**Hand-over after visit: builder of gas cabinets and valve boxes for chip-making tools**

They join their lines with 1/4 in metal face seals, but sample and gauge lines run in 1/8 in tube. They need a reducing gland: the half of the demountable joint that is welded to the thin tube. Volume is 10,000 a year.

**Joint side (fixed)**
- Flat soft gasket, 11.9 x 5.6 x 0.7 mm, nickel or steel, sealed on a 7.85 mm circle. The gasket is replaced at each opening; our part is reused.
- Nut 9/16-18 UNF, 12.8 mm inside, with a 9.1 mm hole at the back. It goes on from the tube end, must turn freely, and pushes 4.8 mm behind the sealing contact.
- Tightening is finger-tight plus 1/8 turn. Clamp force is estimated at 6 to 9 kN.
- An optional gasket retainer clips over an 11.4 mm diameter.

**Tube side (fixed)**
- Stainless tube, 3.175 mm outside, 0.51 mm wall.
- Automatic weld head, no filler wire. Its collets hold 3.18 mm within 0.05 and need 16 mm of plain length on the fitting.
- Fitters have no alignment tool. The tube must sit within 0.1 mm of the fitting's axis before welding.

**Targets**
- Overall length 50 mm at most; the boxes are crowded.
- 300 bar at room temperature; 150 bar at 450 °C with a steel gasket. Also used under vacuum.
- Helium leak 1e-9 mbar l/s at most, their acceptance test.
- Nitrogen, argon, hydrogen and silane. Gas-touched surfaces Ra 0.2 µm or finer, with no pockets where gas can stand.
- 10 standard litres a minute of nitrogen at 5 bar absolute, losing 10 mbar at most.
- Delivered clean and bagged for cleanroom use.

# The design

**One fitting inside 50 mm**

The part has two jobs that pull apart. The joint end must take up to 9 kN without yielding. The tube end must be as thin as a 1/8 in tube, so that the weld head can hold and fuse it. Between them the gas needs a smooth path.

The obvious route is an ordinary 1/4 in gland with a separate reducer welded behind it. Each weld needs 16 mm of plain length on each fitting. If the larger weld head needs the same, that is 16 mm on the gland and 32 mm on the reducer. With 4.8 mm from the seal to the nut's shoulder, the total is 52.8 mm before there is any guide for the nut. It misses the 50 mm limit and adds a seam. Welding a piece of thin tube into a short head would fit, but it also adds a seam in the gas path, and its heat softens metal that I need hard. I make the gland in one piece.

The length adds up from the sealing end: 4.8 mm of head, 18.9 mm of shank for the nut to turn on, a flat cone of 0.3 mm, and 19.7 mm of stub and weld collar. That makes 43.7 mm.

**A bead that outlasts its gaskets**

The seal is a rounded ring pressed into the gasket. An eighth of a turn at 18 threads per inch is 25.4 / 18 / 8 = 0.18 mm, so each side sinks in by 0.09 mm at most. I give the bead a 0.8 mm radius between 45 degree flanks. At that depth the gasket touches it 27 degrees to each side of the crest, so the blends to the flanks stay off the seal. With a 0.3 mm radius the contact would reach the flanks. The bead stands 0.8 mm proud, which leaves about 0.7 mm between the gasket and the land round its foot.

The nut pushes on the rear of a 12.65 mm flange. After a 0.3 mm chamfer, the shoulder bears from 9.1 to 12.05 mm, an area of 49 mm². At 9 kN that is 184 MPa. Annealed 316L yields at about 172 MPa, so soft bar is out. I want 316L all the same: it suits these gases, and its low carbon suits the weld. I specify cold-drawn bar with 250 HV and a yield of at least 450 MPa, never annealed afterwards. The same hardness lets the bead mark a soft steel gasket instead of flattening with it. The bar is vacuum-remelted, because inclusions would open as pits when it is polished.

The flange is 1.5 mm wide. The part of it outside the 11.4 mm nose carries about 2.2 kN, and 2,200 / (π x 11.4 x 1.5) is 41 MPa in shear. The shank is 8.9 mm, which leaves 0.2 mm of play in the nut. The radius at its root is only 0.1 mm, so it ends at 9.1 mm and a centred nut seats on the flat. The other inside corners of the outer profile have 0.2 mm.

**Where the gas narrows**

A single thin bore from end to end would be simplest, but it would be about 20 diameters deep, hard to drill straight and hard to polish. I use two bores. A 4.6 mm bore enters from the joint, behind a 45 degree cone that continues the bead's inner flank. A 2.1 mm bore comes from the tube end and meets it after 23 mm, or 11 diameters.

The large bore needs an end. A flat bottom leaves a square corner where gas stands. A drill point drains, but the wall still turns through 59 degrees at one edge, where flowing abrasive polishes poorly. I choose a ball end, 21 mm deep, and accept a milling operation for it. The ball is 4.5 mm across, and the reamer's 45 degree lead joins it to the bore in a step of 0.05 mm. A 4 mm ball mill can then cut it in a spiral while its shank stays 0.05 mm off the reamed wall.

The 2.1 mm bore nearly matches the tube's 2.16 mm, a ledge of 0.03 mm. At the stated flow the gas moves at 10.5 m/s, a velocity head of about 315 Pa. Entry and wall friction take about 0.86 of that, or 3 mbar. A 1.5 mm bore would lose about 15 mbar, including the sudden widening into the tube.

**Holding a tube with no alignment tool**

A plain butt end relies on the fitter to line up the tube. A deep socket lines it up but leaves a crevice beside the gas. I put a shallow socket, 0.5 mm deep, in a collar 3.9 mm across and 0.7 mm long with a 45 degree back. The tube rests on the socket's floor, and the collar melts in as filler. The socket is 3.25 to 3.28 mm, so a nominal tube can sit 0.053 mm to one side. The socket's own position adds 0.015 mm, for 0.07 mm in all.

The stub is 3.18 mm outside with a 0.54 mm wall. Between its end radii it has 18.4 mm of plain length for the collets.

**From bar to bag**

At 10,000 a year, casting or sintering would be possible, but pores are unacceptable in a polished gas path. Heading can fold dirt into the surface. I turn the part from 13 mm bar, although about three quarters of the metal becomes chips.

The first chucking makes the tube end. The small bore is drilled and reamed first, then a centre in its mouth supports the stub, so the stub is turned about its own bore. The socket follows. The second chucking grips the plain shank, with room left for a blade behind the flange. It cuts the large bore, cone, nose, flange, shoulder and bead together, so the bead runs true to the shoulder within 0.02 mm. The ball end is then milled.

The bead is polished in a form pad and the passage by abrasive flow. Electropolishing takes 0.01 mm off each face, and the machined sizes allow for it. Passivating, washing, drying and double bagging follow. The parts are never tumbled, which would dent the bead.

There is nothing to assemble at our end. The fitter slides on the nut, seats the squared tube, purges and welds, which makes the nut captive. Then come a new gasket, finger-tight plus 1/8 turn against a second wrench, and a helium test.

**Against the hand-over note**

- Length: met, 43.7 mm against 50.
- Nut, gasket and retainer: met on size. The nut has 0.2 to 0.26 mm of play on the shank and 0.15 to 0.19 mm round the flange. The 7.85 mm bead lies within the gasket's 5.6 to 11.9 mm, and the nose is the retainer's 11.4 mm.
- Clamp force: met at the shoulder, 184 MPa against a yield of 450.
- Reuse with new gaskets: to be tested. At 9 kN the bead's contact ring, 0.73 mm wide, carries 9,000 / (π x 7.85 x 0.73) = 500 MPa, which is above the bar's minimum yield. In line contact, yielding starts only at a mean pressure of about 1.3 times the yield, here 1.3 x 450 = 585 MPa. But 0.09 mm is the deepest dent possible: at 0.06 mm the ring is only 0.61 mm wide and carries about 600 MPa. The bead may therefore yield a little, so I have its profile measured on trial glands, when new and after repeated tightening on new steel gaskets. If the trials show 9 kN at a dent of 0.06 mm, the bar's minimum yield must rise before release, to at least 600 / 1.3 = 462 MPa, and further for a shallower dent.
- Weld head: met, with 18.4 mm of plain length and a stub of 3.13 to 3.18 mm.
- Tube alignment: met for any tube that the collets hold. The thinnest, 3.13 mm, sits (3.28 − 3.13) / 2 + 0.015 = 0.09 mm off the axis against 0.1. Weld settings are to be tested.
- 300 bar: met on strength. With the stub at its thinnest sizes, √3 x 30 x 3.13² / (3.13² − 2.14²) gives about 98 MPa at the bore, against 172 for metal softened by the weld. Pressure pushes the joint apart with 1.5 kN, well below the 6 kN clamp.
- 150 bar at 450 °C: met on stub strength, about 49 MPa against a yield of roughly 91 at 538 °C. Whether the clamp force lasts when hot is to be tested.
- Helium leak and vacuum: to be tested.
- Gases: 316L is a usual choice for all four. Cold-drawn bar in hydrogen at 300 bar is to be tested.
- Finish and pockets: cone, bores and ball are specified at Ra 0.15 µm and the bead at 0.1, to be measured. The gland has no blind pocket, but an open wedge remains between its cone and the gasket; how well that purges is to be tested.
- Flow loss: met by calculation, about 3 mbar against 10.
- Cleanliness: provided for in the process, to be tested.

Some weak spots stay open. The thin stub dislikes side load: 35 N at its tip gives 35 x 19.7 / 2.56 = 270 MPa at the root. If weld heat softened it that far, I would allow only 13 N. The line must be supported near the fitting, and the builder has still to be asked where the boxes have room for a clamp. There is no hard stop, so the squeeze depends on the angle of turn. A scratched bead means cutting the gland out. A tube with a 0.028 in wall would leave a 0.17 mm ledge and does not suit this bore. The grade name alone does not call up hard bar, so the order for it states 250 HV and a yield of at least 450 MPa. Checks on diameters and flats miss the bead, cone and ball, so these have their own: roughness on all three, and on the bead also run-out within 0.02 mm, profile within 0.04 mm and a look at the crest at 10 x.

design.py (build123d, millimetres) builds the pieces and their assembly, and ends with product, the parts list, where each made piece names the folder of its shop programs. Its other words: bodies: what moves as one, the first standing still; order: each copy with the way it comes from, and how far; part_of: the larger machine; yearly: how many are made in a year; spec: the ratings, loads, sizes and flows of such a product; tolerances: datums, sizes and fits that matter, by piece.

FILE: design.py
from math import atan, cos, degrees, radians, sin, sqrt

from build123d import *


# The gland's axis is z. The bead's crest lies at z = 0 and the stub points to -z.
LENGTH = 43.7

# Head: 1/4 in metal face seal, for a gasket 11.9 x 5.6 x 0.7 and a 9/16-18 nut with a 9.1 bore
BEAD_D = 7.85
BEAD_R = 0.8
BEAD_HEIGHT = 0.8
NOSE_D = 11.4
FLANGE_D = 12.65
FLANGE_WIDTH = 1.5
FLANGE_CHAMFER = 0.2
HEAD_LENGTH = 4.8
SHOULDER_CHAMFER = 0.3
SHANK_D = 8.9
SHANK_LENGTH = 18.9
SHANK_CONE = 0.3
EDGE_BREAK = 0.1  # on the nose and the shank's end
ROOT_R = 0.2  # inside corners keep the tool's nose radius
SHOULDER_R = 0.1  # runs out within the nut's bore, so that the nut seats flat

# Weld end: automatic tube weld to 1/8 x 0.020 in tube
TUBE_WALL = 0.51
STUB_D = 3.18
COLLAR_D = 3.9
COLLAR_LENGTH = 0.7
SOCKET_D = 3.25
SOCKET_DEPTH = 0.5

# Gas passage
BORE_D = 4.6
BORE_DEPTH = 21.0  # to the pole of its ball end
BALL_D = 4.5  # under the bore, so that the ball cutter's shank clears the reamed wall
STUB_BORE_D = 2.1

RATED_BAR = 359
RATED_C = [-28, 538]
# The weld anneals the stub's end, so the pressure falls with heat as the yield of annealed 316L does
BAR_AT_C = [[38, RATED_BAR], [100, 300], [200, 250], [316, 220], [427, 205], [RATED_C[1], 190]]

# Finish of the electropolished grade, with Ra in micrometres
WETTED_RA = 0.15
BEAD_RA = 0.1
POLISH_LOSS = 0.01  # off each face

# The bead's 45 degree flanks meet above its crest
BEAD_APEX = BEAD_R * (sqrt(2) - 1)
BEAD_FOOT_D = BEAD_D + 2 * (BEAD_APEX + BEAD_HEIGHT)
CONE_DEPTH = (BEAD_D - BORE_D) / 2 - BEAD_APEX
NOSE_END = HEAD_LENGTH - FLANGE_WIDTH
SHANK_END = HEAD_LENGTH + SHANK_LENGTH
STUB_ROOT = SHANK_END + SHANK_CONE
COLLAR_BACK = LENGTH - COLLAR_LENGTH
STUB_END = COLLAR_BACK - (COLLAR_D - STUB_D) / 2
BALL_CENTRE = BORE_DEPTH - BALL_D / 2
BORE_END = BALL_CENTRE - (BORE_D - BALL_D) / 2


def make_gland():
    with BuildPart() as gland:
        # Bead, nose, flange, shank, stub and weld collar
        with BuildSketch(Plane.XZ) as outline:
            with BuildLine():
                Polyline(
                    (0, -CONE_DEPTH),
                    (BORE_D / 2, -CONE_DEPTH),
                    crest := (BEAD_D / 2, BEAD_APEX),
                    bead_foot := (BEAD_FOOT_D / 2, -BEAD_HEIGHT),
                    nose_edge := (NOSE_D / 2, -BEAD_HEIGHT),
                    nose_root := (NOSE_D / 2, -NOSE_END),
                    flange_edge := (FLANGE_D / 2, -NOSE_END),
                    shoulder_edge := (FLANGE_D / 2, -HEAD_LENGTH),
                    shank_root := (SHANK_D / 2, -HEAD_LENGTH),
                    shank_edge := (SHANK_D / 2, -SHANK_END),
                    stub_root := (STUB_D / 2, -STUB_ROOT),
                    collar_root := (STUB_D / 2, -STUB_END),
                    (COLLAR_D / 2, -COLLAR_BACK),
                    (COLLAR_D / 2, -LENGTH),
                    (0, -LENGTH),
                    close=True,
                )
            make_face()

            def corners(*points):
                return [outline.vertices().sort_by_distance(point)[0] for point in points]

            fillet(corners(crest), BEAD_R)
            fillet(corners(bead_foot, nose_root, stub_root, collar_root), ROOT_R)
            fillet(corners(shank_root), SHOULDER_R)
            chamfer(corners(nose_edge, shank_edge), EDGE_BREAK)
            chamfer(corners(flange_edge), FLANGE_CHAMFER)
            chamfer(corners(shoulder_edge), SHOULDER_CHAMFER)
        revolve(axis=Axis.Z)

        # Large bore: the reamer's 45 degree lead runs into a ball end that leaves no pocket for gas
        with BuildSketch(Plane.XZ):
            with BuildLine():
                wall = Polyline((0, -BORE_DEPTH), (0, 0), (BORE_D / 2, 0), (BORE_D / 2, -BORE_END), (BALL_D / 2, -BALL_CENTRE))
                RadiusArc(wall @ 1, wall @ 0, BALL_D / 2)
            make_face()
        revolve(axis=Axis.Z, mode=Mode.SUBTRACT)

        # Stub bore and tube socket
        with Locations(Plane((0, 0, -LENGTH), z_dir=(0, 0, -1))):
            CounterBoreHole(STUB_BORE_D / 2, SOCKET_D / 2, SOCKET_DEPTH)
    return gland.part


REST_DEPTH = HEAD_LENGTH - SHOULDER_CHAMFER
TILT = degrees(atan((FLANGE_D - SHANK_D) / 2 / (SHANK_END - EDGE_BREAK - REST_DEPTH)))
CREST_HEIGHT = FLANGE_D / 2 * cos(radians(TILT)) + REST_DEPTH * sin(radians(TILT))
LYING = Location((0, 0, CREST_HEIGHT), (0, 90 - TILT, 0))
OUTWARD = [cos(radians(TILT)), 0, sin(radians(TILT))]
INWARD = [-v for v in OUTWARD]


def on_axis(depth):
    return list((LYING * Pos(0, 0, -depth)).position)


if __name__ == "__main__":
    gland = make_gland()
    assembly = Compound(children=[
        LYING * gland,  # Gland-1
    ])

product = {
    "name": "UHP tube weld reducing gland, 1/4 in face seal to 1/8 in tube",
    "yearly": 10000,
    "part_of": "process gas line",
    # The bar is vacuum-remelted and cold-drawn to 250 HV and a yield of 450 MPa or more, and is never annealed:
    # the bead must indent the gasket, and the shoulder bears up to 9 kN. The grade's name leaves this out
    "pieces": {"Gland": {"folder": "gland", "material": "stainless steel 316L", "finish": "polished stainless steel"}},
    "bodies": {"gland": ["Gland-1"]},
    "order": [{"put": ["Gland-1"]}],
    # The bands hold for the finished gland, after electropolishing
    "tolerances": {"Gland": {
        "general": "ISO 2768-fH",
        "datums": [[(SHANK_D + FLANGE_D) / 4, 0, -HEAD_LENGTH], [SHANK_D / 2, 0, -SHANK_END / 2]],
        "features": [
            {"at": [SHANK_D / 2, 0, -SHANK_END / 2], "size": "h10", "ra": 0.8},
            {"at": [FLANGE_D / 2, 0, -HEAD_LENGTH + FLANGE_WIDTH / 2], "size": "h9"},
            {"at": [NOSE_D / 2, 0, -NOSE_END / 2], "size": "h10", "position": 0.05},
            {"at": [STUB_D / 2, 0, -(STUB_ROOT + STUB_END) / 2], "size": "h10", "position": 0.05},
            {"at": [SOCKET_D / 2, 0, -LENGTH + SOCKET_DEPTH / 2], "size": "H9", "position": 0.03},
            {"at": [BORE_D / 2, 0, -BALL_CENTRE / 2], "size": "H10", "ra": WETTED_RA},
            {"at": [STUB_BORE_D / 2, 0, -(STUB_ROOT + STUB_END) / 2], "size": "H10", "position": 0.05, "ra": WETTED_RA},
        ],
        # Faces that are neither cylinders nor planes; the bead's run-out is axial, to the shoulder
        "contours": [
            {"face": "sealing bead", "at": [BEAD_D / 2, 0, 0], "runout": 0.02, "profile": 0.04, "ra": BEAD_RA,
             "look": "no scratch, dent or flat on the crest at 10 x"},
            {"face": "entry cone", "at": [(BORE_D + CONE_DEPTH) / 2, 0, -CONE_DEPTH / 2], "ra": WETTED_RA},
            {"face": "ball end", "at": [BALL_D / sqrt(8), 0, -BALL_CENTRE - BALL_D / sqrt(8)], "ra": WETTED_RA},
        ]}},
    "spec": {
        "mates": [
            # A bare gland, which becomes the female or the male side with a nut that is sold separately
            ["Gland-1", "face seal 1/4 female", on_axis(0), OUTWARD],
            # A shallow socket into which this tube is welded
            ["Gland-1", f"tube {STUB_D} x {TUBE_WALL}", on_axis(LENGTH), INWARD],
        ],
        "vacuum": ["Gland-1"], "mbar": 1e-9, "bake_c": 200,
        "wetted": ["Gland-1"], "meets": ["N2", "Ar", "H2", "SiH4"],
        # Above 316 C the gasket must be of steel
        "bar": RATED_BAR, "bar_at_c": BAR_AT_C, "range_c": RATED_C, "celsius": RATED_C, "grams": 11,
        "loads": [{"in": "Gland-1", "bar": RATED_BAR}],
        "flows": [{"of": "nitrogen", "bar": RATED_BAR, "in": on_axis(2), "out": on_axis(LENGTH - 1), "bore": 2}],
    },
}
